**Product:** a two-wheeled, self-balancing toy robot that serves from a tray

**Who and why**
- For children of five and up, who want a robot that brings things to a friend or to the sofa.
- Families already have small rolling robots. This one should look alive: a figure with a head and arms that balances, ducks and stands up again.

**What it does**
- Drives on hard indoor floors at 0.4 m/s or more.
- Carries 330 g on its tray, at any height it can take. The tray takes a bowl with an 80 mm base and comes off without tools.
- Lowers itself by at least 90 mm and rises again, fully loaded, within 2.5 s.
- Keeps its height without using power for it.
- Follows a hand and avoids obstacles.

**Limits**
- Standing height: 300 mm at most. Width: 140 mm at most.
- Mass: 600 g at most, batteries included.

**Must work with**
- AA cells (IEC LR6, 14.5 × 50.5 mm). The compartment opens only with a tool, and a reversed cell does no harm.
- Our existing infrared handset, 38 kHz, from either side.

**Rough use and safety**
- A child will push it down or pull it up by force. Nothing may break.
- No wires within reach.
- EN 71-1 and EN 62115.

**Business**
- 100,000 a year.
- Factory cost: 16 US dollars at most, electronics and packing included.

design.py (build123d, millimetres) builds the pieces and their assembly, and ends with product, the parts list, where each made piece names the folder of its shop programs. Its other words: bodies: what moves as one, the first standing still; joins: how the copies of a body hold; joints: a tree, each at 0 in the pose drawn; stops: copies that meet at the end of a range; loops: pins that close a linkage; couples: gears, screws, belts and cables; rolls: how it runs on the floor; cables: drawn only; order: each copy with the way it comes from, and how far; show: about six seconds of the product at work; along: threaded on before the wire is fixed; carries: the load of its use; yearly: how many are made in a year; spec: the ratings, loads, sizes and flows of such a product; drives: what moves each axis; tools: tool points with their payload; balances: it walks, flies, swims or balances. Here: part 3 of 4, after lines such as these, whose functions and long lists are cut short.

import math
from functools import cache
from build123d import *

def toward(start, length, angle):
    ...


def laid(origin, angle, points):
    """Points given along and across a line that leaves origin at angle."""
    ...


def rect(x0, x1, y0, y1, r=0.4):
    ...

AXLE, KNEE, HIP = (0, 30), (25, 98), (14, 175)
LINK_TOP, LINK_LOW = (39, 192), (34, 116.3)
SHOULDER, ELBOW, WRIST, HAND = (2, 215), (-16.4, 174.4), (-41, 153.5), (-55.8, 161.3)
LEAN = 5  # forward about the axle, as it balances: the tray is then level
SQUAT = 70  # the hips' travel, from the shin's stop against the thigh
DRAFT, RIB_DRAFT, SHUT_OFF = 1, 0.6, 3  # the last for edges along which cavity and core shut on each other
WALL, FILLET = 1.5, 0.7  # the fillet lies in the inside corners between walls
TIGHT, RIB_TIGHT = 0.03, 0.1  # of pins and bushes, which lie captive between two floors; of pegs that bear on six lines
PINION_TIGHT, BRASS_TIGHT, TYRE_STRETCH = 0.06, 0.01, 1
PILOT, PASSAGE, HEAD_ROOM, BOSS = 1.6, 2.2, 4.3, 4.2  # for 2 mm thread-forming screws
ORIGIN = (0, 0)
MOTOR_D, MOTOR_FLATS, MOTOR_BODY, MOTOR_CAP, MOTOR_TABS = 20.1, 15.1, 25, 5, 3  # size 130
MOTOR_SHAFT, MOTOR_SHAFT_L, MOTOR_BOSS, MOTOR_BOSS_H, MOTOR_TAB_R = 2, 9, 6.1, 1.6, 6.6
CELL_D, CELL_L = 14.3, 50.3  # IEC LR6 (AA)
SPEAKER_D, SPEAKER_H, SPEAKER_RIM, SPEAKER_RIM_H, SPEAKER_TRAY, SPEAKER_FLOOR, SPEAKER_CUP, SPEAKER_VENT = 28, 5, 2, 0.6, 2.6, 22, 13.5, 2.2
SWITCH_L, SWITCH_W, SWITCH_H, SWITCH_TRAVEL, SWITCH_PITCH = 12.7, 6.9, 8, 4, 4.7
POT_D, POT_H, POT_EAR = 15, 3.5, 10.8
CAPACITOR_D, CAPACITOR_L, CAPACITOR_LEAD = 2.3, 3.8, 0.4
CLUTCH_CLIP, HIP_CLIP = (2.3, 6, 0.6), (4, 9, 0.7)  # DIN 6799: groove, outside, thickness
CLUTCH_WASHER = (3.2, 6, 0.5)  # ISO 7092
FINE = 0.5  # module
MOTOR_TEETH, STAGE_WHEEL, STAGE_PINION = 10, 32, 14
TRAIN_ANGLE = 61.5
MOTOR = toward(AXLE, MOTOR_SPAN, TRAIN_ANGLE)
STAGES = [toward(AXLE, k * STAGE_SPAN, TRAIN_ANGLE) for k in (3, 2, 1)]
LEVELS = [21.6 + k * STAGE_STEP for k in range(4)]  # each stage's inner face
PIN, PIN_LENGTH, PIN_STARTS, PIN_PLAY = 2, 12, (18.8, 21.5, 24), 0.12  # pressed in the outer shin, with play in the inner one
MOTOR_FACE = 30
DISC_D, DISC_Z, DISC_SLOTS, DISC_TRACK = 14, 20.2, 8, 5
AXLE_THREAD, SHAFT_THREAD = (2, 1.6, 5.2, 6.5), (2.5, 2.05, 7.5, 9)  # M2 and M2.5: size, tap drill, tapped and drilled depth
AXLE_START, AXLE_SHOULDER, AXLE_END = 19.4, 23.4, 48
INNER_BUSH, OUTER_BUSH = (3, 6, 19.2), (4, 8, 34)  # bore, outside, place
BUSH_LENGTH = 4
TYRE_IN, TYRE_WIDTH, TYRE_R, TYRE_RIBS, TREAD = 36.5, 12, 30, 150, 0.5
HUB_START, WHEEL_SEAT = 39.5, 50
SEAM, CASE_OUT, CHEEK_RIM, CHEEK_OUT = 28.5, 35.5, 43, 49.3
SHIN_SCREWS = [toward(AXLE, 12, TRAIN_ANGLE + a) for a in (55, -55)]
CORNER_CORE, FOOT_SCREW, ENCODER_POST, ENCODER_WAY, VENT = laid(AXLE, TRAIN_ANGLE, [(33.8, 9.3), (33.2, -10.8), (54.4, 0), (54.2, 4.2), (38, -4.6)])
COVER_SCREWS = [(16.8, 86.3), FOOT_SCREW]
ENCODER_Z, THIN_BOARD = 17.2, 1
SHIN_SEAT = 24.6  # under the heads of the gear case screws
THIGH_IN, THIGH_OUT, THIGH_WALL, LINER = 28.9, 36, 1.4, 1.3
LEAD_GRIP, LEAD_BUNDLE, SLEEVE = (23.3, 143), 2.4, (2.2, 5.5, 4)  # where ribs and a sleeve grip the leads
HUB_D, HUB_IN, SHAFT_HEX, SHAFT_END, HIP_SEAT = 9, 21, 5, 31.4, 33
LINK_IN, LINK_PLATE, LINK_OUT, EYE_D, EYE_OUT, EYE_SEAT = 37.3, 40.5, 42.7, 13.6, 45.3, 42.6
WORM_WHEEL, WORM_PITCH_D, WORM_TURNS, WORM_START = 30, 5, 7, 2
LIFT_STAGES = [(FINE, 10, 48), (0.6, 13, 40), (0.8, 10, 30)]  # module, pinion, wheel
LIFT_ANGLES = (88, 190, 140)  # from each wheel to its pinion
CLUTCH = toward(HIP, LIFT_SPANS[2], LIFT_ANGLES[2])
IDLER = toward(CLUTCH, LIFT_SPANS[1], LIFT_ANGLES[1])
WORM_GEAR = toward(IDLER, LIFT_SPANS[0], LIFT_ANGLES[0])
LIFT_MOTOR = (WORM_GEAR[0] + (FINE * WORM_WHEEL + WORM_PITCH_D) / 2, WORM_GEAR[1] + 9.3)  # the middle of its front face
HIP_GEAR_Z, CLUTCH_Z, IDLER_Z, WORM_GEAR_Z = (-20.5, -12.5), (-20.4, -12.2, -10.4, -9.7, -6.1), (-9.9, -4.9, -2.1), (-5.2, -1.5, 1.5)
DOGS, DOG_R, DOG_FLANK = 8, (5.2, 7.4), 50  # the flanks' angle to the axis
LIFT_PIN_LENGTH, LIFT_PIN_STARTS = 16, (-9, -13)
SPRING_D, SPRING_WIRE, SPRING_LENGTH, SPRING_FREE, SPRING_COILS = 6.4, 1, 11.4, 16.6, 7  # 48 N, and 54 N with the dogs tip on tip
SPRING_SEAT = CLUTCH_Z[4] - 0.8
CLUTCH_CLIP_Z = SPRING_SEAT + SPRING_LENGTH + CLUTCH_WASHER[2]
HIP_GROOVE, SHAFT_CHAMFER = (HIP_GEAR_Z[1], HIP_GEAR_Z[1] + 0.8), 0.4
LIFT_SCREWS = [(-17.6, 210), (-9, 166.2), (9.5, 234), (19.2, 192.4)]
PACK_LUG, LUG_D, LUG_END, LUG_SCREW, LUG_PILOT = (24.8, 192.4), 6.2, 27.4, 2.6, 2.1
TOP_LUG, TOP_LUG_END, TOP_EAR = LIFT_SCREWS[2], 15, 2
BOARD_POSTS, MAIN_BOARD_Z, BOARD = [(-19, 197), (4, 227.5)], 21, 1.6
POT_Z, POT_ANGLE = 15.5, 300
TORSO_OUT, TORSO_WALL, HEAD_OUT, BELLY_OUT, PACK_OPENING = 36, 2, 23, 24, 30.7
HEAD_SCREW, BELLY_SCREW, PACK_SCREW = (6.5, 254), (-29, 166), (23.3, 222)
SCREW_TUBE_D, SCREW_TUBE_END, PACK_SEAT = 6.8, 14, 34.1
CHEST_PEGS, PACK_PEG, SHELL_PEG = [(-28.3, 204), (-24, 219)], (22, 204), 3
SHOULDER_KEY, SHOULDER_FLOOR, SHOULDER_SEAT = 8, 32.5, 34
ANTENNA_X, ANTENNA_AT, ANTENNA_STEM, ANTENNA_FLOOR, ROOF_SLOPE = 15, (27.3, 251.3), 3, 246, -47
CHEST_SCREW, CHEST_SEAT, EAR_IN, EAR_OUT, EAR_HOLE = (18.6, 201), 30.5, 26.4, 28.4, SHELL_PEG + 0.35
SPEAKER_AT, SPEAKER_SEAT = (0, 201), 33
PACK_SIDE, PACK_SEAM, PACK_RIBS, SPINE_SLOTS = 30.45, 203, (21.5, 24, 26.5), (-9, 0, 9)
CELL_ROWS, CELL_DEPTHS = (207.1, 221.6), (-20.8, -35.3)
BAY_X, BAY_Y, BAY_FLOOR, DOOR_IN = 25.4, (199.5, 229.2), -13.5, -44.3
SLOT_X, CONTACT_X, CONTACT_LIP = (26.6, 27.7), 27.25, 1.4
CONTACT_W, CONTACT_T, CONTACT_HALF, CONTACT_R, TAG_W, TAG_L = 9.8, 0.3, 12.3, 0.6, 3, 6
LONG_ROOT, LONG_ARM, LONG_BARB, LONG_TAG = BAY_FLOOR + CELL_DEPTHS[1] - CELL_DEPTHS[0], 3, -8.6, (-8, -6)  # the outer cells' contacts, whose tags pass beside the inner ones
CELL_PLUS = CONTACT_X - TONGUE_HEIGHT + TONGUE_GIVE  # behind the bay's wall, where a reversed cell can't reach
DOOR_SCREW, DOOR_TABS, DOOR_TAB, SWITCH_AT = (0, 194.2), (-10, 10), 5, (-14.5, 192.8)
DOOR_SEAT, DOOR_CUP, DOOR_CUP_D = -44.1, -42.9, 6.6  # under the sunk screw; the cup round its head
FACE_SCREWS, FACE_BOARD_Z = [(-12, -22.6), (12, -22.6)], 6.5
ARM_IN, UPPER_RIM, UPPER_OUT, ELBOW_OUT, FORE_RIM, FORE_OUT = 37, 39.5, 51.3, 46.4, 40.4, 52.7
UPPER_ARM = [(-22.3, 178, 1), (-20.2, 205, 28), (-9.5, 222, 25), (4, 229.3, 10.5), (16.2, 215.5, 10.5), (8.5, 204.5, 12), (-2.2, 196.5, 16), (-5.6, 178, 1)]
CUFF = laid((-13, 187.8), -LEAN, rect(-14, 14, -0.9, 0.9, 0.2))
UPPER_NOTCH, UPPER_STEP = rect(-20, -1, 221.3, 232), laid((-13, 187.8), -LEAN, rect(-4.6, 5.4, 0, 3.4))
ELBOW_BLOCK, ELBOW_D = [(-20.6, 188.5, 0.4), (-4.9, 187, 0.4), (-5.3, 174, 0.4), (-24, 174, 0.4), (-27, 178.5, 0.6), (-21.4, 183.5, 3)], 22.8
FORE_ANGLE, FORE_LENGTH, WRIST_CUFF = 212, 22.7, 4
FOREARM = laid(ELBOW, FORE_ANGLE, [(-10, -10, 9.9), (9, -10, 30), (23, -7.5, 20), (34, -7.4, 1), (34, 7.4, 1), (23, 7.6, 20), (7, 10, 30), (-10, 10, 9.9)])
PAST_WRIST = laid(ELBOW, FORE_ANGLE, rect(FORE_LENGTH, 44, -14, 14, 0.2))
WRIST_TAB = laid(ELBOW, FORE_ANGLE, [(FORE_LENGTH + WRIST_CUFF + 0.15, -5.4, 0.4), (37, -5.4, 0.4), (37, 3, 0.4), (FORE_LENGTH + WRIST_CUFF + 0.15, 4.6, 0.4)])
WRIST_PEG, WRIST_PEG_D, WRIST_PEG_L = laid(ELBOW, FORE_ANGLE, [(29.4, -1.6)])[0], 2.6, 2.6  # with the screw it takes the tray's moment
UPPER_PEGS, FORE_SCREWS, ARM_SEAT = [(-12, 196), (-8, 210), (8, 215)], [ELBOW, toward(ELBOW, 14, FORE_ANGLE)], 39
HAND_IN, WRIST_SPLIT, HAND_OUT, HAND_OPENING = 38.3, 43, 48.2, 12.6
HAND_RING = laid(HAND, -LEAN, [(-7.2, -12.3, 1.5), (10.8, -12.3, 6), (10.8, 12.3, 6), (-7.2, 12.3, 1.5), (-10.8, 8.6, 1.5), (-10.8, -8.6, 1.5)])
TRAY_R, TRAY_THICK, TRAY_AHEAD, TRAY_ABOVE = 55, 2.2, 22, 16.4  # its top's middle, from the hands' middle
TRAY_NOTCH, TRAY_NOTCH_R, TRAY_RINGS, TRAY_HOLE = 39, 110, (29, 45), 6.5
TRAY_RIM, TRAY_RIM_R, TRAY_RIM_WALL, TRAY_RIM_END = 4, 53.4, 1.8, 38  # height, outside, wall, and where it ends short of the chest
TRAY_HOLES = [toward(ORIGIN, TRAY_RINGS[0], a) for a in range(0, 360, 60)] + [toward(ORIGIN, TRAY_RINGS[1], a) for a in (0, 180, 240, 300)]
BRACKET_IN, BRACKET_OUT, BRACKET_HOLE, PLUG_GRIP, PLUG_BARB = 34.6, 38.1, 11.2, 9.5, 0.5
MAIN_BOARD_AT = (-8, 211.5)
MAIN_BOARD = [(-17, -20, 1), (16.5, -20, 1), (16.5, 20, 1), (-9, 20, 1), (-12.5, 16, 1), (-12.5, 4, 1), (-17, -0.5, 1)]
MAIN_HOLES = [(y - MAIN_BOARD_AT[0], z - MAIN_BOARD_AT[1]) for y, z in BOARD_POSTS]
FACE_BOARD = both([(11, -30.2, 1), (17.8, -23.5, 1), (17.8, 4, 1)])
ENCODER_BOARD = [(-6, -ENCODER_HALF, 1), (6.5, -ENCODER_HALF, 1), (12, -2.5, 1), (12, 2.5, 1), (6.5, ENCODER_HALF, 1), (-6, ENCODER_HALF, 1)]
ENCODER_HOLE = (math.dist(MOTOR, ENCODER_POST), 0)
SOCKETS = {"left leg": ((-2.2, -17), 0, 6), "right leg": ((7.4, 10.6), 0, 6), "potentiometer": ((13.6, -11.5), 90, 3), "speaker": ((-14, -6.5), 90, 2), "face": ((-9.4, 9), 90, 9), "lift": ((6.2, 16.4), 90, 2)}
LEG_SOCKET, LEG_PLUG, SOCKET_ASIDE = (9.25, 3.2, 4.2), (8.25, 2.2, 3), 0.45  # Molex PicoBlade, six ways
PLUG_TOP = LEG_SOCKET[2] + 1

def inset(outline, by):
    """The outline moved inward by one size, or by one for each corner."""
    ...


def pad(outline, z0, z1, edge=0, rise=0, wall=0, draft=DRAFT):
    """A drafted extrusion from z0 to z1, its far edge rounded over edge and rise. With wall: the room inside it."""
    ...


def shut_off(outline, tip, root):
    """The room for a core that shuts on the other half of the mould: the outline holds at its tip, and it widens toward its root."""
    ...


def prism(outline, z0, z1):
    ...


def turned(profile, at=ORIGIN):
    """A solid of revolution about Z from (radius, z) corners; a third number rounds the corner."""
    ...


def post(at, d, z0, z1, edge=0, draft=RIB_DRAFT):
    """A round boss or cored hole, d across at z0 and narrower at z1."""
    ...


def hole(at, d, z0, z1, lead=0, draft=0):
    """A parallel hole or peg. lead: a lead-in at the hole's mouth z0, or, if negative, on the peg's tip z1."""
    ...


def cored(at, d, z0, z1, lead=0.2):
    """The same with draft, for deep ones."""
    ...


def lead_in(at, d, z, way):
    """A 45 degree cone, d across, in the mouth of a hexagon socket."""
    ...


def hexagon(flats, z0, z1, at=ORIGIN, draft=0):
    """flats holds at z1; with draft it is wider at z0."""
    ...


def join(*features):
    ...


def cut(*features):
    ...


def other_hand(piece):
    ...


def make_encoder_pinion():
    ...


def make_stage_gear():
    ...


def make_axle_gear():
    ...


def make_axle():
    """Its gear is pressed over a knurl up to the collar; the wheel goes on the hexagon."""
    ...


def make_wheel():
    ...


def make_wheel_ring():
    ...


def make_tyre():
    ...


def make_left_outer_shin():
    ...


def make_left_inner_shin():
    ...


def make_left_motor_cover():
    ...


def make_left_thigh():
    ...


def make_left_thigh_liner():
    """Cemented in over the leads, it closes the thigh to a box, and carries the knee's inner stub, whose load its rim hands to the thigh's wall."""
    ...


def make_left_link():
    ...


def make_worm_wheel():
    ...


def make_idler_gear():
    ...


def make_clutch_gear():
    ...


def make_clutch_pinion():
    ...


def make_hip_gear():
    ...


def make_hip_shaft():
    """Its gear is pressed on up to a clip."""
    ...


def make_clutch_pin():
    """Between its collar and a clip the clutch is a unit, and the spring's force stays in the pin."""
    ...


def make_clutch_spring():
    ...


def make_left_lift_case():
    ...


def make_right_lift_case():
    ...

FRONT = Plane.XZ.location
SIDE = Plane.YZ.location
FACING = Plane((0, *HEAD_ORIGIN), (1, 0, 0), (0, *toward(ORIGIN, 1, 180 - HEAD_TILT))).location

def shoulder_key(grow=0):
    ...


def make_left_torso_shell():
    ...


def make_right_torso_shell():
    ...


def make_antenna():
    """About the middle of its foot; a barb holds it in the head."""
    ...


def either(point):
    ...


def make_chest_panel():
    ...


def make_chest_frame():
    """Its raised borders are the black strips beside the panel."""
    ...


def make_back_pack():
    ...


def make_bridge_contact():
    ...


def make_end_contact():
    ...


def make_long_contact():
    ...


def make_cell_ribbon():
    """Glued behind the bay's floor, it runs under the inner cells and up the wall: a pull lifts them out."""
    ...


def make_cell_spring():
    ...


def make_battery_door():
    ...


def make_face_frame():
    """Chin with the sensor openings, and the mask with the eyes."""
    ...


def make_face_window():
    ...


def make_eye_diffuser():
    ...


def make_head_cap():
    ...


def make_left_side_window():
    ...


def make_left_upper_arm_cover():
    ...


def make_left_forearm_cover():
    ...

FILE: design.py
@cache
def make_left_arm_core():
    cuff = laid(ELBOW, FORE_ANGLE, rect(FORE_LENGTH, FORE_LENGTH + WRIST_CUFF, -12, 12, 0.2))
    with BuildPart() as core:
        join(pad(inset(UPPER_ARM, 0.1), ARM_IN, UPPER_RIM), pad(inset(FOREARM, 0.5), ARM_IN, FORE_RIM) - pad(inset(PAST_WRIST, 0.4), FORE_OUT, ARM_IN - 1))
        join((pad(inset(UPPER_ARM, 0.15), ARM_IN, UPPER_RIM + 2.7) - pad(inset(UPPER_ARM, 1.6), UPPER_RIM + 4, ARM_IN - 1)) & pad(inset(UPPER_NOTCH, 0.1), ARM_IN, UPPER_OUT))
        join(pad(inset(UPPER_ARM, -0.15), ARM_IN, UPPER_OUT - 0.2, 6.6, 6.6) & shut_off(CUFF, UPPER_OUT + 1, ARM_IN))
        elbow = pad(ELBOW_BLOCK, ARM_IN, ELBOW_OUT, 0.6) + post(ELBOW, ELBOW_D + 0.4, ARM_IN, ELBOW_OUT - 0.3, draft=DRAFT)
        join(elbow - pad(inset(FOREARM, -0.3), ELBOW_OUT + 1, FORE_RIM, draft=RIB_DRAFT) - pad(laid(ELBOW, FORE_ANGLE, rect(2, 14, -14, 14)), ELBOW_OUT + 1, FORE_RIM))
        join(pad(laid(ELBOW, FORE_ANGLE, rect(10, 40, -6.7, 6.7, 1)), ARM_IN, FORE_OUT - 1.5, 5.6, 6) & pad(cuff, ARM_IN, FORE_OUT, draft=RIB_DRAFT))
        join((pad(laid(ELBOW, FORE_ANGLE, rect(FORE_LENGTH + 1, 37, -5.4, 4.6)), ARM_IN, WRIST_SPLIT) + post(WRIST, 8.4, ARM_IN, WRIST_SPLIT)) - pad(inset(HAND_RING, -0.25), HAND_OUT, ARM_IN - 1, draft=RIB_DRAFT))
        join(hole(WRIST_PEG, WRIST_PEG_D + RIB_TIGHT, WRIST_SPLIT - 0.5, WRIST_SPLIT + WRIST_PEG_L, -0.3))
        join(post(SHOULDER, 11.6, ARM_IN, TORSO_OUT), shoulder_key(-0.05), *[post(at, SHELL_PEG + 2.8, UPPER_RIM - 0.2, UPPER_RIM + 5) for at in UPPER_PEGS])
        cut(*[post(at, HEAD_ROOM, ARM_IN, ARM_SEAT) for at in FORE_SCREWS], post(WRIST, HEAD_ROOM + 0.2, ARM_IN, WRIST_SPLIT - 1.7), *[hole(at, PASSAGE, ARM_IN, WRIST_SPLIT) for at in (*FORE_SCREWS, WRIST)])
        cut(hole(SHOULDER, PASSAGE, SHOULDER_FLOOR, UPPER_RIM), post(SHOULDER, HEAD_ROOM, UPPER_RIM, SHOULDER_SEAT), *[hexagon(SHELL_PEG, UPPER_RIM + 5, UPPER_RIM - 0.5, at, RIB_DRAFT) for at in UPPER_PEGS])
        cut(post((-8.6, 184), 3.6, ARM_IN, ELBOW_OUT - 1.5))
    return core.part


@cache
def make_left_hand():
    def square(side, r):
        return laid(HAND, -LEAN, rect(-side / 2, side / 2, -side / 2, side / 2, r))

    with BuildPart() as hand:
        join(pad(HAND_RING, HAND_IN, HAND_OUT, 0.9))
        join(pad(WRIST_TAB, WRIST_SPLIT, HAND_OUT - 1), post(WRIST, 8.2, WRIST_SPLIT, HAND_OUT + 0.6, 0.8), post(WRIST, 4.6, HAND_OUT, HAND_OUT + 1.6, 0.5))
        cut(pad(square(HAND_OPENING + 0.3, 0.6), HAND_OUT + 1, HAND_IN - 1, draft=RIB_DRAFT), hexagon(WRIST_PEG_D, WRIST_SPLIT, WRIST_SPLIT + WRIST_PEG_L + 0.2, WRIST_PEG, RIB_DRAFT))
        cut(pad(inset(HAND_RING, 1.4), HAND_OUT + 0.2, HAND_OUT - 1.8, draft=3) - pad(square(HAND_OPENING + 3, 2), HAND_OUT - 2, HAND_OUT + 1, draft=3) - pad(laid(HAND, -LEAN, rect(-13, 13, -3.6, 3.6)), HAND_OUT - 2, HAND_OUT + 1, draft=3))
        cut(*[pad(laid(HAND, -LEAN, rect(*sorted((s * 5, s * 13)), -2.6, 2.6)), HAND_OUT + 0.2, HAND_OUT - 0.6) for s in (1, -1)], pad(laid(HAND, -LEAN, rect(-14, -10.4, -3, 3)), HAND_OUT + 1, HAND_IN - 1, draft=RIB_DRAFT))
        cut(pad(inset(HAND_RING, 1.5), HAND_IN, HAND_IN + 4.5, draft=RIB_DRAFT) - pad(square(HAND_OPENING + 2.6, 1.8), HAND_OUT, HAND_IN - 1, draft=RIB_DRAFT), cored(WRIST, PILOT, WRIST_SPLIT, HAND_OUT + 0.4))
    return hand.part


# ---- Tray; Z = 0 is its top
def bracket_hole(s, end=BRACKET_OUT + 1):
    half = BRACKET_HOLE / 2
    return SIDE * prism(rect(TRAY_AHEAD - half, TRAY_AHEAD + half, -TRAY_ABOVE - half, -TRAY_ABOVE + half), s * (BRACKET_IN - 0.3), s * end)


@cache
def make_tray():
    under, low, y = -TRAY_THICK, -TRAY_ABOVE - 9, TRAY_AHEAD
    with BuildPart() as tray:
        join(turned([(0, under), (TRAY_R, under), (TRAY_R - 0.1, 0, 1.2), (0, 0)]))
        rim = turned([(TRAY_RIM_R - TRAY_RIM_WALL, -0.5), (TRAY_RIM_R, -0.5), (TRAY_RIM_R - 0.1, TRAY_RIM, 0.6), (TRAY_RIM_R - TRAY_RIM_WALL + 0.1, TRAY_RIM, 0.6)])
        join(rim & pad(rect(-70, 70, -70, TRAY_RIM_END), -1, TRAY_RIM + 1, draft=45))  # its ends slope down to the tray
        cut(post((0, TRAY_NOTCH + TRAY_NOTCH_R), 2 * TRAY_NOTCH_R, 1, under - 1, draft=DRAFT), *[post(at, TRAY_HOLE, 0.5, under - 1, draft=DRAFT) for at in TRAY_HOLES])
        cut(*[turned([(r - 1.6, 0.1), (r - 0.4, -0.35), (r + 0.4, -0.35), (r + 1.6, 0.1)]) for r in TRAY_RINGS])
        for s in (1, -1):
            tongue = SIDE * prism([(y - 8.8, 0, 0.4), (y - 8.4, low, 5), (y + 8.4, low, 5), (y + 8.8, 0, 0.4)], s * 25, s * 45)
            join(pad(rect(*sorted((s * (BRACKET_IN - 0.2), s * (BRACKET_OUT + 0.1))), y - 12, y + 12), under, low - 1, draft=RIB_DRAFT) & tongue)
            join(*[pad(rect(*sorted((s * 29, s * 35)), y + v - 0.7, y + v + 0.7), under, -TRAY_ABOVE - 4, draft=RIB_DRAFT) for v in (-7.7, 7.7)])
            join(*[pad(rect(*sorted((s * 37, s * 46)), y + v - 0.6, y + v + 0.6), under, 12.3 - TRAY_ABOVE) for v in (-4, 4)])  # they rest on the hand
            cut(bracket_hole(s))
    return tray.part


def make_tray_plug():
    """X = 0 is the hand's outer face. Two arms snap behind the tray's bracket; their ramps let go at about 15 N."""
    spigot, half, catch = HAND_OPENING / 2 - 0.05, BRACKET_HOLE / 2 - 0.1, BRACKET_IN - HAND_OUT - 0.15
    arm = [(1, half - 1.2, 0.1), (1, half, 0.1), (catch, half, 0.05), (catch - 0.45, half + 0.1 + PLUG_BARB, 0.1), (catch - 0.9, half + 0.1 + PLUG_BARB, 0.2), (catch - 2.8, half - 0.3, 0.2), (catch - 2.8, half - 1.2, 0.2)]
    side = FRONT * prism([(-20, -half, 0.4), (PLUG_GRIP, -half + 0.4, 3.6), (PLUG_GRIP, half - 0.4, 3.6), (-20, half, 0.4)], -10, 10)
    with BuildPart() as plug:
        for z in (half, -half):
            join(*[pad([(x, s * y, r) for x, y, r in arm], 0, z, draft=RIB_DRAFT) for s in (1, -1)], pad(rect(0, 1.4, -7.2, 7.2), 0, z, draft=RIB_DRAFT), pad(rect(catch + 0.5, 0.5, -0.7, 0.7), 0, z, draft=RIB_DRAFT))
            join(*[pad(rect(0.5, PLUG_GRIP + 1, y - 0.7, y + 0.7), 0, z, draft=RIB_DRAFT) & side for y in (-6.2, 0, 6.2)])
            join(pad(rect(-1.8, 0.5, -spigot, spigot), 0, math.copysign(spigot, z), draft=RIB_DRAFT))
        join(prism(rect(1, PLUG_GRIP - 1, -6.2, 6.2), -0.6, 0.6))
    return plug.part


# ---- The right side
def make_right_outer_shin():
    return other_hand(make_left_outer_shin())


def make_right_inner_shin():
    return other_hand(make_left_inner_shin())


def make_right_motor_cover():
    return other_hand(make_left_motor_cover())


def make_right_thigh():
    return other_hand(make_left_thigh())


def make_right_thigh_liner():
    return other_hand(make_left_thigh_liner())


def make_right_link():
    return other_hand(make_left_link())


def make_right_side_window():
    return other_hand(make_left_side_window())


def make_right_upper_arm_cover():
    return other_hand(make_left_upper_arm_cover())


def make_right_forearm_cover():
    return other_hand(make_left_forearm_cover())


def make_right_arm_core():
    return other_hand(make_left_arm_core())


def make_right_hand():
    return other_hand(make_left_hand())


# ---- Boards
def bare_board(outline, holes, thickness):
    with BuildPart() as board:
        join(prism(outline, 0, thickness))
        with Locations(*holes):
            Cylinder(PASSAGE / 2, 4 * thickness, mode=Mode.SUBTRACT)
    return board.part


def make_main_board():
    return bare_board(MAIN_BOARD, MAIN_HOLES, BOARD)


def make_face_board():
    return bare_board(FACE_BOARD, FACE_SCREWS, THIN_BOARD)


def make_encoder_board():
    return bare_board(ENCODER_BOARD, [ENCODER_HOLE], THIN_BOARD)


# ---- Bought parts
def make_screw(d, length, head, height, point, flange=0):
    """Pan head with a cross recess."""
    rim = [(flange / 2, 0), (flange / 2, 0.5), (head / 2, 0.5)] if flange else [(head / 2, 0)]
    with BuildPart() as screw:
        join(turned([(0, -length), (d / 2 - point / 2, -length), (d / 2, point - length), (d / 2, 0), *rim, (head / 2, height, 0.45 * height), (0, height)]))
        with BuildSketch(Plane.XY.offset(height)):
            Rectangle(0.55 * head, 0.12 * head)
            Rectangle(0.12 * head, 0.55 * head)
        extrude(amount=-0.55 * height, mode=Mode.SUBTRACT)
    return screw.part


def make_tapping_screw(length, flange=0):
    return make_screw(2, length, 3.8, 1.66, 1.6, flange)


def make_captive_screw():
    with BuildPart() as screw:
        join(make_tapping_screw(7))
        cut(hole(ORIGIN, 3, 0, -1.6) - hole(ORIGIN, 1.4, 1, -2))
    return screw.part


def make_pin(d, length):
    with BuildPart() as pin:
        Cylinder(d / 2, length, align=(Align.CENTER, Align.CENTER, Align.MIN))
        chamfer(pin.edges().filter_by(GeomType.CIRCLE), d / 10)
    return pin.part


def make_sleeve(bore, outside, length, edge=0):
    with BuildPart() as sleeve:
        Cylinder(outside / 2, length, align=(Align.CENTER, Align.CENTER, Align.MIN))
        Cylinder(bore / 2, 3 * length, mode=Mode.SUBTRACT)
        if edge:
            chamfer(sleeve.edges().filter_by(GeomType.CIRCLE), edge)
    return sleeve.part


def make_clip(groove_d, outside, thickness):
    with BuildPart() as clip:
        with BuildSketch():
            Circle(outside / 2)
            Circle(groove_d / 2, mode=Mode.SUBTRACT)
            Rectangle(outside, 0.84 * groove_d, align=(Align.MIN, Align.CENTER), mode=Mode.SUBTRACT)
        extrude(amount=thickness)
    return clip.part


def make_motor():
    with BuildPart() as motor:
        for less, top, length in ((0, 0, MOTOR_BODY - MOTOR_CAP), (1, MOTOR_CAP - MOTOR_BODY, MOTOR_CAP)):
            with BuildSketch(Plane.XY.offset(top)):
                Circle((MOTOR_D - less) / 2)
                Rectangle(MOTOR_D + 1, MOTOR_FLATS - less, mode=Mode.INTERSECT)
            extrude(amount=-length)
        fillet(motor.faces().sort_by(Axis.Z)[-1].edges(), 0.9)
        join(hole(ORIGIN, MOTOR_BOSS, 0, MOTOR_BOSS_H), hole(ORIGIN, MOTOR_BOSS, -MOTOR_BODY, -MOTOR_BODY - MOTOR_TABS / 2))
        with Locations((-MOTOR_TAB_R, 0, -MOTOR_BODY), (MOTOR_TAB_R, 0, -MOTOR_BODY)):
            Box(0.4, 2, MOTOR_TABS, align=(Align.CENTER, Align.CENTER, Align.MAX))
        cut(hole(ORIGIN, MOTOR_SHAFT + 0.04, -2.6, MOTOR_BOSS_H))
    return motor.part


def make_motor_shaft():
    with BuildPart() as shaft:
        join(hole(ORIGIN, MOTOR_SHAFT, -2.5, MOTOR_SHAFT_L, -0.2))
    return shaft.part


def make_motor_capacitor():
    """Along X, from tab to tab."""
    with BuildPart() as capacitor:
        Cylinder(CAPACITOR_D / 2, CAPACITOR_L, rotation=(0, 90, 0))
        fillet(capacitor.edges().filter_by(GeomType.CIRCLE), 0.6)
        Cylinder(CAPACITOR_LEAD / 2, 2 * MOTOR_TAB_R - 0.4, rotation=(0, 90, 0))
    return capacitor.part


def make_worm():
    """Module 0.5, one right-hand start; the crest is on +X at Z = 0."""
    lead, root, tip = math.pi * FINE, WORM_PITCH_D / 2 - 1.25 * FINE, WORM_PITCH_D / 2 + FINE
    flank = [(tip + (root - tip) * k / 6, 34 + 94 * k / 6) for k in range(7)]
    up, down = ([(*toward(ORIGIN, r, s * a), 0) for r, a in flank] for s in (1, -1))
    section = Wire([Edge.make_three_point_arc(down[0], (tip, 0, 0), up[0]), Edge.make_spline(up), Edge.make_three_point_arc(up[-1], (-root, 0, 0), down[-1]), Edge.make_spline(down[::-1])])
    turn = Solid.extrude_linear_with_rotation(Face(section), (0, 0, 0), (0, 0, lead), 360)
    flanks = [Pos(0, 0, k * lead) * f for k in range(WORM_TURNS) for f in turn.faces() if f.geom_type != GeomType.PLANE]
    with BuildPart() as worm:
        join(Solid(Shell([Face(section), *flanks, Pos(0, 0, WORM_TURNS * lead) * Face(section)])).fix())
        cut(hole(ORIGIN, MOTOR_SHAFT - BRASS_TIGHT, -1, MOTOR_SHAFT_L - WORM_START))  # the shaft's end is its stop
    return worm.part


def make_cell():
    r = CELL_D / 2
    with BuildPart() as cell:
        join(turned([(0, 0), (r, 0, 0.5), (r, CELL_L - 1.2, 0.5), (2.55, CELL_L - 1.2), (2.55, CELL_L), (0, CELL_L)]))
    return cell.part


def make_speaker_basket():
    a, b, g = SPEAKER_D / 2 - SPEAKER_RIM - 0.8, SPEAKER_FLOOR / 2, -SPEAKER_RIM_H
    with BuildPart() as basket:
        with BuildSketch(Plane.XZ):  # 0.5 mm sheet, pressed to a tray with a flat rim
            with BuildLine():
                Polyline((0, -SPEAKER_TRAY), (b, -SPEAKER_TRAY), (a, g), (SPEAKER_D / 2, g), (SPEAKER_D / 2, g - 0.5), (a + 0.5, g - 0.5), (b + 0.4, -SPEAKER_TRAY - 0.5), (0, -SPEAKER_TRAY - 0.5), close=True)
            make_face()
        revolve(axis=Axis.Z)
        with PolarLocations((SPEAKER_CUP + SPEAKER_FLOOR) / 4, 6):
            Cylinder(SPEAKER_VENT / 2, 100, mode=Mode.SUBTRACT)
        with Locations((0, 0, -SPEAKER_H)):
            Cylinder(SPEAKER_CUP / 2, SPEAKER_H - SPEAKER_TRAY, align=(Align.CENTER, Align.CENTER, Align.MIN))  # the magnet in its cup
        fillet(basket.edges().group_by(Axis.Z)[0], 0.5)
    return basket.part


def make_speaker_cone():
    a, g, c = SPEAKER_D / 2 - SPEAKER_RIM, -SPEAKER_RIM_H, SPEAKER_CUP * 0.36
    roll, low = 0.07 * SPEAKER_D, -SPEAKER_TRAY + 0.6
    with BuildPart() as cone:
        with BuildSketch(Plane.XZ):  # rim, roll, cone and dome: one curve drawn twice, 0.25 mm apart
            with BuildLine():
                for up in (0, 0.25):
                    Line((a - 0.02, g + up), (a - 0.8, g + up))
                    ThreePointArc((a - 0.8, g + up), (a - 0.8 - roll / 2, g + up + 0.1 * roll), (a - 0.8 - roll, g + up))
                    Line((a - 0.8 - roll, g + up), (c, low + up))
                    ThreePointArc((c, low + up), (c / 2, low + up + 0.19 * c), (0, low + up + 0.25 * c))
                Line((a - 0.02, g), (a - 0.02, g + 0.25))
                Line((0, low + 0.25 * c), (0, low + 0.25 * c + 0.25))
            make_face()
        revolve(axis=Axis.Z)
    return cone.part


def make_speaker_gasket():
    with BuildPart() as gasket:
        Cylinder(SPEAKER_D / 2, SPEAKER_RIM_H, align=(Align.CENTER, Align.CENTER, Align.MAX))
        Cylinder(SPEAKER_D / 2 - SPEAKER_RIM, SPEAKER_RIM_H, align=(Align.CENTER, Align.CENTER, Align.MAX), mode=Mode.SUBTRACT)
    return gasket.part


def make_speaker_terminals():
    wide = (SPEAKER_FLOOR - SPEAKER_CUP) / 2 - 0.6
    with BuildPart() as terminals:
        with Locations((0, -(SPEAKER_FLOOR + SPEAKER_CUP) / 4, -SPEAKER_TRAY - 0.5)):
            Box(SPEAKER_CUP * 0.38, wide, 0.6, align=(Align.CENTER, Align.CENTER, Align.MAX))
        with Locations((-SPEAKER_CUP * 0.1, -(SPEAKER_FLOOR + SPEAKER_CUP) / 4, -SPEAKER_TRAY - 1.1), (SPEAKER_CUP * 0.1, -(SPEAKER_FLOOR + SPEAKER_CUP) / 4, -SPEAKER_TRAY - 1.1)):
            Cylinder(min(wide, SPEAKER_CUP * 0.2) * 0.4, 0.2, align=(Align.CENTER, Align.CENTER, Align.MAX))  # solder
    return terminals.part


def make_switch():
    with BuildPart() as switch:
        Box(SWITCH_L, SWITCH_W, SWITCH_H, align=(Align.CENTER, Align.CENTER, Align.MIN))
        with Locations((0, 0, SWITCH_H)):
            Box(4.2 + SWITCH_TRAVEL, 3.2, 2, mode=Mode.SUBTRACT)
        with Locations(*[(k * SWITCH_PITCH, 0, -1.2) for k in (-1, 0, 1)]):
            Box(1.2, 0.4, 4)
    return switch.part


def make_switch_lever():
    with BuildPart() as lever:
        with Locations((-SWITCH_TRAVEL / 2, 0, SWITCH_H - 0.95)):
            Box(4, 3, 2.95, align=(Align.CENTER, Align.CENTER, Align.MIN))
    return lever.part


def make_potentiometer():
    with BuildPart() as pot:
        join(hole(ORIGIN, POT_D, 0, POT_H), prism(rect(5, POT_EAR + 1.9, -1.9, 1.9, 1.8), POT_H - 1.5, POT_H), prism(rect(-9.5, -6, -3.5, 3.5), 1.5, 2.3))
        cut(hole(ORIGIN, 8.1, 0, POT_H), hole((POT_EAR, 0), PASSAGE, 0, POT_H))
    return pot.part


def make_potentiometer_rotor():
    with BuildPart() as rotor:
        join(hole(ORIGIN, 8, 0, POT_H))
        cut(hexagon(SHAFT_HEX + 0.04, 0, POT_H), lead_in(ORIGIN, SHAFT_HEX + 1.4, 0, 1))
    return rotor.part


def make_leg_socket():
    length, width, depth = LEG_PLUG
    with BuildPart() as socket:
        Box(*LEG_SOCKET, align=(Align.CENTER, Align.CENTER, Align.MIN))
        with Locations((0, 0, LEG_SOCKET[2])):
            Box(length, width, depth, align=(Align.CENTER, Align.CENTER, Align.MAX), mode=Mode.SUBTRACT)
            with Locations((0, width / 2, 0)):
                Box(3, 1.2, depth, align=(Align.CENTER, Align.CENTER, Align.MAX), mode=Mode.SUBTRACT)  # keyway
    return socket.part


def make_leg_plug():
    length, width, depth = LEG_PLUG
    with BuildPart() as plug:
        with Locations((0, 0, LEG_SOCKET[2])):
            Box(*LEG_SOCKET[:2], PLUG_TOP - LEG_SOCKET[2], align=(Align.CENTER, Align.CENTER, Align.MIN))
            Box(length + TIGHT, width + TIGHT, depth, align=(Align.CENTER, Align.CENTER, Align.MAX))
            with Locations((0, width / 2, 0)):
                Box(2.8, 0.8, depth - 0.5, align=(Align.CENTER, Align.CENTER, Align.MAX))  # key
    return plug.part


# ---- Places
POSE = Pos(0, *AXLE) * Rot(LEAN, 0, 0) * Pos(0, -AXLE[0], -AXLE[1])
SIDES = (1, -1)


def on_axis(at, x, facing=1, turn=0):
    """On the axis through a point of the side view: Z toward facing x, X at the angle turn."""
    return POSE * Plane((x, *at), (0, *toward(ORIGIN, 1, turn)), (facing, 0, 0)).location


def meshing(turn, count, angle, mate):
    """The turn of the mate, which lies at angle from a gear of count teeth, that puts its teeth in their gaps."""
    return angle + 180 - (0.5 - (angle - turn) * count / 360) * 360 / mate


def spot(x, at):
    return list((POSE * Pos(x, *at)).position)


def point(frame, *at):
    return list((POSE * frame * Pos(*at)).position)


def way(x, y, z):
    return list(Vector(x, y, z).rotate(Axis.X, LEAN))


if __name__ == "__main__":
    side, front, head = POSE * SIDE, POSE * FRONT, POSE * FACING
    screw_5, screw_6, screw_8, flanged_screw = make_tapping_screw(5), make_tapping_screw(6), make_tapping_screw(8), make_tapping_screw(6, 6)
    wheel_screw, hip_screw, lug_screw = make_screw(2, 6, 4, 1.6, 0.25), make_screw(2.5, 8, 5, 2.1, 0.3), make_screw(LUG_SCREW, 10, 4.94, 2.16, 2.08)
    motor, motor_shaft, pinion, stage_gear, axle_gear, axle = make_motor(), make_motor_shaft(), make_encoder_pinion(), make_stage_gear(), make_axle_gear(), make_axle()
    wheel, wheel_ring, tyre, encoder_board, antenna, plug = make_wheel(), make_wheel_ring(), make_tyre(), make_encoder_board(), make_antenna(), make_tray_plug()
    gear_pin, lift_pin, cell, end_contact, long_contact = make_pin(PIN, PIN_LENGTH), make_pin(PIN, LIFT_PIN_LENGTH), make_cell(), make_end_contact(), make_long_contact()
    inner_bush, outer_bush = (make_sleeve(bore, outside, BUSH_LENGTH, 0.2) for bore, outside, _ in (INNER_BUSH, OUTER_BUSH))
    lead_sleeve, cell_spring, capacitor, leg_socket, leg_plug = make_sleeve(*SLEEVE), make_cell_spring(), make_motor_capacitor(), make_leg_socket(), make_leg_plug()

    turns = [0]  # from the axle back to the motor
    for count in (STAGE_PINION, STAGE_PINION, STAGE_PINION, MOTOR_TEETH):
        turns.append(meshing(turns[-1], STAGE_WHEEL, TRAIN_ANGLE, count))
    clutch_turn = meshing(0, LIFT_STAGES[2][2], LIFT_ANGLES[2], LIFT_STAGES[2][1])

    idler_turn = meshing(clutch_turn + 180 / DOGS, LIFT_STAGES[1][2], LIFT_ANGLES[1], LIFT_STAGES[1][1])
    worm_wheel_turn = meshing(idler_turn, LIFT_STAGES[0][2], LIFT_ANGLES[0], LIFT_STAGES[0][1])
    worm_turn = 360 * (0.5 - (LIFT_MOTOR[1] - WORM_GEAR[1] - WORM_START) / (math.pi * FINE)) + worm_wheel_turn * WORM_WHEEL
    lift_motor = POSE * Plane((0, *LIFT_MOTOR), (0, -1, 0), (0, 0, -1)).location
    wheel_motors = [on_axis(MOTOR, s * MOTOR_FACE, -s, TRAIN_ANGLE + 90) for s in SIDES]
    wheels = [on_axis(AXLE, s * TYRE_IN, s, 0) for s in SIDES]
    hands = POSE * Pos(0, *HAND) * Rot(-LEAN, 0, 0)
    switch = front * Pos(*SWITCH_AT, DOOR_IN + SWITCH_H) * Rot(180, 0, 0)
    speaker = front * Pos(*SPEAKER_AT, SPEAKER_SEAT) * Rot(0, 0, 90)
    leg_sockets = [on_axis(MAIN_BOARD_AT, MAIN_BOARD_Z + BOARD) * Pos(*SOCKETS[name][0]) * Pos(0, SOCKET_ASIDE) for name in ("left leg", "right leg")]
    # In series. The two cells of a row lie the same way, so an inner one goes in minus end first, under the outer one's spring.
    cells = [(y, z, s) for z in CELL_DEPTHS for y, s in zip(CELL_ROWS[::-1], SIDES)]

    assembly = Compound(children=[
        side * make_right_torso_shell(),  # Right torso shell-1
        side * make_left_torso_shell(),  # Left torso shell-1
        *[on_axis(at, SCREW_TUBE_END - 1.5, -1) * screw_8 for at in (HEAD_SCREW, BELLY_SCREW)],  # Shell screw
        on_axis(PACK_SCREW, -PACK_SEAT, -1) * screw_5,  # Pack screw-1
        *[on_axis(ANTENNA_AT, s * ANTENNA_X) * antenna for s in SIDES],  # Antenna
        front * make_chest_frame(),  # Chest frame-1
        front * make_chest_panel(),  # Chest panel-1
        *[front * Pos(*at, CHEST_SEAT) * Rot(180, 0, 0) * screw_5 for at in either(CHEST_SCREW)],  # Chest screw
        speaker * make_speaker_basket(),  # Speaker basket-1
        speaker * make_speaker_cone(),  # Speaker cone-1
        speaker * make_speaker_gasket(),  # Speaker gasket-1
        speaker * make_speaker_terminals(),  # Speaker terminals-1
        head * make_face_frame(),  # Face frame-1
        head * make_face_window(),  # Face window-1
        head * make_eye_diffuser(),  # Eye diffuser-1
        head * make_head_cap(),  # Head cap-1
        side * make_left_side_window(),  # Left side window-1
        side * make_right_side_window(),  # Right side window-1
        head * Pos(0, 0, FACE_BOARD_Z) * make_face_board(),  # Face board-1
        *[head * Pos(*at, FACE_BOARD_Z) * Rot(180, 0, 0) * screw_5 for at in FACE_SCREWS],  # Face screw
        front * make_back_pack(),  # Back pack-1
        front * make_battery_door(),  # Battery door-1
        front * Pos(*DOOR_SCREW, DOOR_SEAT) * Rot(180, 0, 0) * make_captive_screw(),  # Door screw-1
        front * Plane((CONTACT_X, sum(CELL_ROWS) / 2, CELL_DEPTHS[1]), (0, 1, 0), (-1, 0, 0)).location * make_bridge_contact(),  # Bridge contact-1
        *[front * Plane((-s * CONTACT_X, y, BAY_FLOOR), (0, 0, -1), (s, 0, 0)).location * end_contact for s in SIDES for y in CELL_ROWS],  # End contact
        *[front * Plane((-CONTACT_X, y, LONG_ROOT), (0, 0, -1), (1, 0, 0)).location * long_contact for y in CELL_ROWS],  # Long contact
        side * make_cell_ribbon(),  # Cell ribbon-1
        *[front * Plane((s * (CONTACT_T - CONTACT_X), y, z), z_dir=(s, 0, 0)).location * cell_spring for y, z, s in cells],  # Cell spring
        *[front * Plane((s * (CELL_PLUS - CELL_L), y, z), z_dir=(s, 0, 0)).location * cell for y, z, s in cells],  # Cell
        switch * make_switch(),  # Switch-1
        switch * make_switch_lever(),  # Switch lever-1
        side * make_right_lift_case(),  # Right lift case-1
        side * make_left_lift_case(),  # Left lift case-1
        *[on_axis(at, 2) * screw_8 for at in LIFT_SCREWS],  # Lift screw
        *[on_axis(PACK_LUG, s * (PACK_SIDE - 0.08), s) * lug_screw for s in SIDES],  # Lug screw
        on_axis(TOP_LUG, -TOP_LUG_END - TOP_EAR, -1) * screw_8,  # Top lug screw-1
        *[lift_motor * motor, *[place * motor for place in wheel_motors]],  # Motor
        *[lift_motor * motor_shaft, *[place * motor_shaft for place in wheel_motors]],  # Motor shaft
        *[place * Pos(0, 0, 0.3 - MOTOR_BODY - MOTOR_TABS) * capacitor for place in (lift_motor, *wheel_motors)],  # Motor capacitor
        lift_motor * Pos(0, 0, WORM_START) * Rot(0, 0, worm_turn) * make_worm(),  # Worm-1
        on_axis(WORM_GEAR, 0, 1, worm_wheel_turn) * make_worm_wheel(),  # Worm wheel-1
        on_axis(IDLER, 0, 1, idler_turn) * make_idler_gear(),  # Idler gear-1
        on_axis(CLUTCH, 0, 1, clutch_turn + 180 / DOGS) * make_clutch_gear(),  # Clutch gear-1
        on_axis(CLUTCH, 0, 1, clutch_turn) * make_clutch_pinion(),  # Clutch pinion-1
        on_axis(CLUTCH, SPRING_SEAT) * make_clutch_spring(),  # Clutch spring-1
        on_axis(CLUTCH, SPRING_SEAT + SPRING_LENGTH) * make_sleeve(*CLUTCH_WASHER),  # Clutch washer-1
        on_axis(CLUTCH, CLUTCH_CLIP_Z) * make_clip(*CLUTCH_CLIP),  # Clutch clip-1
        on_axis(CLUTCH, 0) * make_clutch_pin(),  # Clutch pin-1
        *[on_axis(at, x) * lift_pin for at, x in zip((WORM_GEAR, IDLER), LIFT_PIN_STARTS)],  # Lift pin
        on_axis(HIP, 0) * make_hip_gear(),  # Hip gear-1
        on_axis(HIP, 0) * make_hip_shaft(),  # Hip shaft-1
        on_axis(HIP, HIP_GROOVE[0]) * make_clip(*HIP_CLIP),  # Hip clip-1
        on_axis(HIP, POT_Z, 1, POT_ANGLE) * make_potentiometer(),  # Potentiometer-1
        on_axis(HIP, POT_Z) * make_potentiometer_rotor(),  # Potentiometer rotor-1
        on_axis(toward(HIP, POT_EAR, POT_ANGLE), POT_Z + POT_H - 1.5, -1) * screw_6,  # Potentiometer screw-1
        on_axis(MAIN_BOARD_AT, MAIN_BOARD_Z) * make_main_board(),  # Main board-1
        *[on_axis(at, MAIN_BOARD_Z + BOARD) * screw_6 for at in BOARD_POSTS],  # Board screw
        *[place * leg_socket for place in leg_sockets],  # Leg socket
        *[place * leg_plug for place in leg_sockets],  # Leg plug
        side * make_left_arm_core(),  # Left arm core-1
        side * make_right_arm_core(),  # Right arm core-1
        side * make_left_upper_arm_cover(),  # Left upper arm cover-1
        side * make_right_upper_arm_cover(),  # Right upper arm cover-1
        side * make_left_forearm_cover(),  # Left forearm cover-1
        side * make_right_forearm_cover(),  # Right forearm cover-1
        side * make_left_hand(),  # Left hand-1
        side * make_right_hand(),  # Right hand-1
        *[on_axis(at, s * ARM_SEAT, -s) * screw_6 for s in SIDES for at in FORE_SCREWS],  # Arm screw
        *[on_axis(WRIST, s * (WRIST_SPLIT - 1.7), -s) * screw_6 for s in SIDES],  # Wrist screw
        *[on_axis(SHOULDER, s * SHOULDER_SEAT, s) * screw_6 for s in SIDES],  # Shoulder screw
        hands * Pos(0, -TRAY_AHEAD, TRAY_ABOVE) * make_tray(),  # Tray-1
        *[hands * Rot(0, 0, a) * Pos(HAND_OUT, 0, 0) * plug for a in (0, 180)],  # Tray plug
        side * make_left_thigh(),  # Left thigh-1
        side * make_right_thigh(),  # Right thigh-1
        side * make_left_thigh_liner(),  # Left thigh liner-1
        side * make_right_thigh_liner(),  # Right thigh liner-1
        *[on_axis(HIP, s * HIP_SEAT, s) * hip_screw for s in SIDES],  # Hip screw
        side * make_left_link(),  # Left link-1
        side * make_right_link(),  # Right link-1
        *[on_axis(LINK_TOP, s * (EYE_SEAT + 0.2), s) * flanged_screw for s in SIDES],  # Link screw
        side * make_left_outer_shin(),  # Left outer shin-1
        side * make_right_outer_shin(),  # Right outer shin-1
        side * make_left_inner_shin(),  # Left inner shin-1
        side * make_right_inner_shin(),  # Right inner shin-1
        *[on_axis(at, s * SHIN_SEAT, -s) * screw_8 for s in SIDES for at in SHIN_SCREWS],  # Shin screw
        *[on_axis(LINK_LOW, s * (LINK_IN - 1.7), -s) * screw_6 for s in SIDES],  # Cheek screw
        *[on_axis(KNEE, s * CHEEK_OUT, -s) * lead_sleeve for s in SIDES],  # Lead sleeve
        side * make_left_motor_cover(),  # Left motor cover-1
        side * make_right_motor_cover(),  # Right motor cover-1
        *[on_axis(at, s * (CHEEK_OUT - WALL), -s) * screw_6 for s in SIDES for at in COVER_SCREWS],  # Cover screw
        *[on_axis(MOTOR, s * DISC_Z, s, turns[4]) * pinion for s in SIDES],  # Encoder pinion
        *[on_axis(at, s * x, s, turn) * stage_gear for s in SIDES for at, x, turn in zip(STAGES, LEVELS, turns[3:0:-1])],  # Stage gear
        *[on_axis(at, s * x, s) * gear_pin for s in SIDES for at, x in zip(STAGES, PIN_STARTS)],  # Gear pin
        *[on_axis(MOTOR, s * ENCODER_Z, s, TRAIN_ANGLE) * encoder_board for s in SIDES],  # Encoder board
        *[on_axis(ENCODER_POST, s * ENCODER_Z, -s) * screw_6 for s in SIDES],  # Encoder screw
        *[on_axis(AXLE, s * INNER_BUSH[2], s) * inner_bush for s in SIDES],  # Inner bush
        *[on_axis(AXLE, s * OUTER_BUSH[2], s) * outer_bush for s in SIDES],  # Outer bush
        *[on_axis(AXLE, s * AXLE_START, s) * axle for s in SIDES],  # Axle
        *[on_axis(AXLE, s * LEVELS[3], s) * axle_gear for s in SIDES],  # Axle gear
        *[place * wheel for place in wheels],  # Wheel
        *[place * wheel_ring for place in wheels],  # Wheel ring
        *[place * tyre for place in wheels],  # Tyre
        *[on_axis(AXLE, s * WHEEL_SEAT, s) * wheel_screw for s in SIDES],  # Wheel screw
    ])


# ---- The product
WHITE, BLACK, SMOKED, NATURAL = "#f2f2f2 plastic", "#161618 plastic", "#101014 clear", "#ece8dc plastic"
HANDS = {1: "Left", 2: "Right"}
X_AXIS = [1, 0, 0]
WHEEL_RATIO = STAGE_WHEEL / MOTOR_TEETH * (STAGE_WHEEL / STAGE_PINION) ** 3
LIFT_RATIO = WORM_WHEEL * math.prod(b / a for _, a, b in LIFT_STAGES)
MOTOR_RPM = 12500
MOTOR_NAME, SWITCH_NAME = "small brushed DC motor 130, 6 V, 12500 rpm", "slide switch SPDT, 12.7 x 6.9, 4 mm travel, lever 2, 3 A"
POT_NAME, SPEAKER_NAME = "hollow-shaft potentiometer 15 mm, 10k linear, 5 mm hexagon", "small loudspeaker 28 x 5, 8 ohm, 0.5 W"


def made(material, finish, *names, **more):
    return {name: {"folder": name.lower().replace(" ", "_"), "material": material, "finish": finish, **more} for name in names}


def pair(*names):
    return [f"{hand} {name}" for name in names for hand in HANDS.values()]


def bought(what, *names, **more):
    return {name: {"bought": what, **more} for name in names}


def copies(name, count, k=1):
    """The k-th set of count copies."""
    return [f"{name}-{(k - 1) * count + n + 1}" for n in range(count)]


pieces = {
    **made("ABS", WHITE, *pair("torso shell", "upper arm cover", "forearm cover", "thigh", "outer shin", "inner shin"), "Chest panel", "Head cap", "Wheel", "Tray"),
    **made("ABS", BLACK, *pair("lift case", "arm core", "hand", "link", "motor cover"), "Chest frame", "Face frame", "Back pack", "Battery door"),
    **made("ABS", "#58585a plastic", *pair("thigh liner")),
    **made("PC", SMOKED, "Face window"),
    **made("PC", "#221c1a plastic", *pair("side window")),
    **made("PC", "#4cc3f5 plastic", "Eye diffuser"),
    **made("TPE", "black rubber", "Tyre", "Antenna"),
    **made("acetal (POM)", NATURAL, "Stage gear", "Worm wheel", "Clutch gear"),
    **made("PA6", NATURAL, "Encoder pinion", "Axle gear"),
    **made("PA6-GF30", NATURAL, "Idler gear", "Clutch pinion", "Hip gear"),
    **made("ABS", "#a88d62 plastic", "Wheel ring"),
    **made("acetal (POM)", WHITE, "Tray plug"),
    **made("cold-heading steel C10C", "zinc steel", "Axle", threads=[{"male": False, "d": 2, "pitch": 0.4, "from": [0, 0, AXLE_END - AXLE_START], "to": [0, 0, AXLE_END - AXLE_START - AXLE_THREAD[2]]}]),
    **made("cold-heading steel C10C", "zinc steel", "Clutch pin"),
    **made("free-cutting steel 11SMnPb30", "zinc steel", "Hip shaft"),
    **made("spring steel", "steel", "Clutch spring"),
    **made("spring steel", "nickel", "Cell spring", flexible=True),
    **made("phosphor bronze", "nickel", "Bridge contact", "End contact", "Long contact", flexible=True),
    **made("FR4", "green", "Main board", "Encoder board"),
    **made("FR4", "black", "Face board"),
    **bought("TAPPING 2x5", "Pack screw", "Chest screw", "Face screw"),
    **bought("captive tapping screw 2 x 7, neck 1.4 x 1.6", "Door screw", material="steel", finish="zinc steel", grams=0.2, threads=[{"male": True, "d": 2, "pitch": -0.9, "from": [0, 0, -1.6], "to": [0, 0, -7]}]),
    **bought("TAPPING 2x6", "Potentiometer screw", "Board screw", "Arm screw", "Wrist screw", "Shoulder screw", "Cheek screw", "Cover screw", "Encoder screw"),
    **bought("TAPPING 2x8", "Shell screw", "Lift screw", "Top lug screw", "Shin screw"),
    **bought("TAPPING 2.6x10", "Lug screw"),
    **bought("washer-head tapping screw 2 x 6, flange 6", "Link screw", material="steel", finish="zinc steel", grams=0.3, threads=[{"male": True, "d": 2, "pitch": -0.9, "from": [0, 0, 0], "to": [0, 0, -6]}]),
    **bought("ISO7045 M2x6", "Wheel screw"),
    **bought("ISO7045 M2.5x8", "Hip screw", finish="blackened steel"),
    **bought("ISO2338 2x12", "Gear pin"),
    **bought("ISO2338 2x16", "Lift pin"),
    **bought("small washer ISO 7092, 3.2 x 6 x 0.5", "Clutch washer", material="steel", finish="zinc steel", grams=0.08),
    **bought("DIN6799 2.3", "Clutch clip", flexible=True),
    **bought("DIN6799 4", "Hip clip", flexible=True),
    **bought("woven polyester ribbon, 8 wide", "Cell ribbon", material="fabric", finish="black", grams=0.06, flexible=True),
    **bought("axial ceramic capacitor 100 nF 50 V, 2.3 x 3.8", "Motor capacitor", material="ceramic", finish="#d9a441 plastic", grams=0.06),
    **bought("Molex PicoBlade socket 53047-0610, six ways, 1 A", "Leg socket", material="PA66", finish=NATURAL, grams=0.15),
    **bought("Molex PicoBlade plug 51021-0600, six ways, 1 A", "Leg plug", material="PBT", finish=NATURAL, grams=0.1),
    **bought("silicone sleeve 2.2 x 5.5 x 4", "Lead sleeve", material="silicone", finish="black rubber", grams=0.1),
    **bought("CELL AA", "Cell", grams=23),  # alkaline
    **bought("sintered bronze bush 3 x 6 x 4", "Inner bush", material="sintered bronze SINT-A50, oil-soaked", finish="bronze", grams=0.55),
    **bought("sintered bronze bush 4 x 8 x 4", "Outer bush", material="sintered bronze SINT-A50, oil-soaked", finish="bronze", grams=1),
    **bought(MOTOR_NAME, "Motor", material="steel", finish="zinc steel", grams=16.6),
    **bought(MOTOR_NAME, "Motor shaft", material="steel", finish="steel", grams=0.27),
    **bought("worm module 0.5, one start, 6 x 11, bore 2 x 7", "Worm", material="brass", finish="brass", grams=1.6),
    **bought(SPEAKER_NAME, "Speaker basket", material="zinc steel", finish="zinc steel", grams=5.2),
    **bought(SPEAKER_NAME, "Speaker cone", material="paper or polyester film", finish="black", grams=0.16, flexible=True),
    **bought(SPEAKER_NAME, "Speaker gasket", material="grey board", finish="grey", grams=0.08),
    **bought(SPEAKER_NAME, "Speaker terminals", material="epoxy board with solder pads", finish="green", grams=0.03),
    **bought(SWITCH_NAME, "Switch", material="zinc steel", finish="zinc steel", grams=1.6),
    **bought(SWITCH_NAME, "Switch lever", material="pom", finish="black plastic", grams=0.1),
    **bought(POT_NAME, "Potentiometer", material="PBT", finish="black plastic", grams=0.9),
    **bought(POT_NAME, "Potentiometer rotor", material="pom", finish="white plastic", grams=0.15),
}

bodies = {
    "torso": ["Right torso shell-1"],
    "thighs": ["Hip shaft-1", "Hip gear-1", "Hip clip-1", "Potentiometer rotor-1", *copies("Hip screw", 2), *[f"{name}-1" for name in pair("thigh", "thigh liner")]],
    "clutch": ["Clutch gear-1", "Clutch pinion-1", "Clutch spring-1"],  # one body, though its halves slip under overload
    "idler": ["Idler gear-1"],
    "worm wheel": ["Worm wheel-1"],
    "lift rotor": ["Motor shaft-1", "Worm-1"],
    "power": ["Switch lever-1"],
}
MINUS_CONTACTS = ["End contact-2", "End contact-3", "Long contact-2", "Bridge contact-1"]  # for each cell
joins = [
    *[[f"Cell spring-{n}", contact, "solder"] for n, contact in enumerate(MINUS_CONTACTS, 1)],
    *[[f"Antenna-{k}", f"{hand} torso shell-1", "snap"] for k, hand in HANDS.items()],
    *[[f"{name}-1", "Face frame-1", "glue"] for name in ("Face window", "Eye diffuser", "Head cap", *pair("side window"))],
    *[[copy, "Back pack-1", "press"] for copy in ("Bridge contact-1", *copies("End contact", 4), *copies("Long contact", 2))],
    *[[f"Motor capacitor-{n}", f"Motor-{n}", "solder"] for n in (1, 2, 3)],
    *[fit for k in HANDS for fit in ([f"Leg socket-{k}", "Main board-1", "solder"], [f"Leg plug-{k}", f"Leg socket-{k}", "press"])],
    *[[copy, "Right lift case-1", "press"] for copy in ("Clutch pin-1", *copies("Lift pin", 2))],
    *[[f"{hand} {name}-1", f"{hand} arm core-1", "press"] for hand in HANDS.values() for name in ("upper arm cover", "hand")],
    *[[copy, "Tray-1", "snap"] for copy in copies("Tray plug", 2)],
    ["Speaker gasket-1", "Chest frame-1", "glue"], ["Switch-1", "Back pack-1", "glue"], ["Cell ribbon-1", "Back pack-1", "glue"], ["Worm-1", "Motor shaft-1", "press"], ["Hip gear-1", "Hip shaft-1", "press"],
    *[lock for k in HANDS for lock in ([f"Hip screw-{k}", "Hip shaft-1", "glue"], [f"Wheel screw-{k}", f"Axle-{k}", "glue"])],  # thread lock
]


def hinge(name, on, moves, x, at, **more):
    return {"name": name, "type": "hinge", "on": on, "moves": moves, "at": spot(x, at), "axis": X_AXIS, **more}


joints = [
    hinge("hips", "torso", "thighs", 0, HIP, range=[0, SQUAT]),
    hinge("clutch", "torso", "clutch", CLUTCH_Z[2], CLUTCH),
    hinge("idler", "torso", "idler", IDLER_Z[1], IDLER),
    hinge("worm wheel", "torso", "worm wheel", 0, WORM_GEAR),
    {"name": "lift rotor", "type": "hinge", "on": "torso", "moves": "lift rotor", "at": spot(0, LIFT_MOTOR), "axis": way(0, 0, -1)},
    {"name": "power", "type": "slide", "on": "torso", "moves": "power", "at": point(FRONT, *SWITCH_AT, DOOR_IN), "axis": X_AXIS, "range": [0, SWITCH_TRAVEL], "holds_by": ["Switch lever-1", "Switch-1"]},
]
couples = [
    {"follows": "clutch", "drive": "hips", "ratio": -LIFT_STAGES[2][2] / LIFT_STAGES[2][1], "between": ["Clutch pinion-1", "Hip gear-1"]},
    {"follows": "idler", "drive": "clutch", "ratio": -LIFT_STAGES[1][2] / LIFT_STAGES[1][1], "between": ["Idler gear-1", "Clutch gear-1"]},
    {"follows": "worm wheel", "drive": "idler", "ratio": -LIFT_STAGES[0][2] / LIFT_STAGES[0][1], "between": ["Worm wheel-1", "Idler gear-1"]},
    {"follows": "lift rotor", "drive": "worm wheel", "ratio": WORM_WHEEL, "between": ["Worm-1", "Worm wheel-1"]},
]
# The lift motor stalls at 2 N m on the hips, so the clutch sets the peak. Rated is what its fuse holds without end.
# Rising lasts 2 s and takes 0.2 to 0.5 N m empty, and 0.35 to 0.8 with the payload.
drives = [{"joint": "hips", "by": ["Motor-1", "Motor shaft-1"], "rated": 0.5, "peak": 1.2, "speed": round(6 * MOTOR_RPM / LIFT_RATIO), "brake": True}]  # the worm is the brake
loops = []
# The drive runs the straight legs against their stops and the worm keeps them there, which takes the play out of all four pivots.
stops = [{"joint": "hips", "at": 0, "between": [f"{hand} thigh-1", f"{hand} inner shin-1"]} for hand in HANDS.values()]

for (k, hand), s in zip(HANDS.items(), SIDES):
    name, outer, inner = hand.lower(), f"{hand} outer shin-1", f"{hand} inner shin-1"
    shin, stages = f"{name} shin", [f"{name} stage {n}" for n in (1, 2, 3)]
    bodies |= {
        shin: [outer, inner, f"{hand} motor cover-1", f"Motor-{k + 1}", f"Motor capacitor-{k + 1}", *copies("Gear pin", 3, k), *copies("Shin screw", 2, k), *copies("Cover screw", 2, k),
               *[f"{piece}-{k}" for piece in ("Cheek screw", "Encoder board", "Encoder screw", "Inner bush", "Outer bush", "Lead sleeve")]],
        f"{name} link": [f"{hand} link-1"],
        f"{name} wheel": [f"{piece}-{k}" for piece in ("Axle", "Axle gear", "Wheel", "Wheel ring", "Tyre", "Wheel screw")],
        f"{name} rotor": [f"Motor shaft-{k + 1}", f"Encoder pinion-{k}"],
        **{stage: [gear] for stage, gear in zip(stages, copies("Stage gear", 3, k))},
    }
    joins += [[f"{hand} thigh liner-1", f"{hand} thigh-1", "glue"], [f"Lead sleeve-{k}", outer, "press"], [f"Inner bush-{k}", inner, "press"], *[[copy, outer, "press"] for copy in (f"Outer bush-{k}", *copies("Gear pin", 3, k))],
              [f"Encoder pinion-{k}", f"Motor shaft-{k + 1}", "press"], [f"Axle gear-{k}", f"Axle-{k}", "press"], [f"Wheel ring-{k}", f"Wheel-{k}", "glue"], [f"Tyre-{k}", f"Wheel-{k}", "press"]]
    joints += [hinge(f"{name} knee", "thighs", shin, s * THIGH_OUT, KNEE), hinge(f"{name} link", "torso", f"{name} link", s * LINK_PLATE, LINK_TOP),
               hinge(f"{name} wheel", shin, f"{name} wheel", s * OUTER_BUSH[2], AXLE), hinge(f"{name} rotor", shin, f"{name} rotor", s * MOTOR_FACE, MOTOR),
               *[hinge(stage, shin, stage, s * x, at) for stage, x, at in zip(stages, LEVELS, STAGES)]]
    loops.append({"between": [f"{name} link", shin], "at": spot(s * LINK_PLATE, LINK_LOW), "axis": X_AXIS})
    train = [(f"{name} wheel", f"Axle gear-{k}"), *zip(stages[::-1], copies("Stage gear", 3, k)[::-1]), (f"{name} rotor", f"Encoder pinion-{k}")]
    couples += [{"follows": b, "drive": a, "ratio": -STAGE_WHEEL / (MOTOR_TEETH if "rotor" in b else STAGE_PINION), "between": [pinion_copy, wheel_copy]} for (a, wheel_copy), (b, pinion_copy) in zip(train, train[1:])]
    drives.append({"joint": f"{name} wheel", "by": [f"Motor-{k + 1}", f"Motor shaft-{k + 1}"], "rated": 0.02, "peak": 0.08, "speed": round(6 * MOTOR_RPM / WHEEL_RATIO)})


def lead(d, colour, *route):
    """A cable round the corners (body, place) of a route. At a corner without a body it lies free."""
    places = [Vector(place) for _, place in route]
    ways = [(b - a).normalized() for a, b in zip(places, places[1:])]
    through = [(route[0][0], places[0], ways[0])]
    for (body, _), corner, a, b in zip(route[1:], places[1:], ways, ways[1:]):
        leg = 3.2 * d * math.tan(math.radians(a.get_angle(b) / 2))
        if body:
            through += [(body, corner - a * leg, a), (body, corner + b * leg, b)] if leg > 0.3 else [(body, corner, (a + b).normalized())]
    through.append((route[-1][0], places[-1], ways[-1]))
    return {"d": d, "finish": f"{colour} plastic", "through": [[body, spot(p.X, (p.Y, p.Z)), way(*v)] for body, p, v in through]}


def on(body, *places):
    return [(body, place) for place in places]
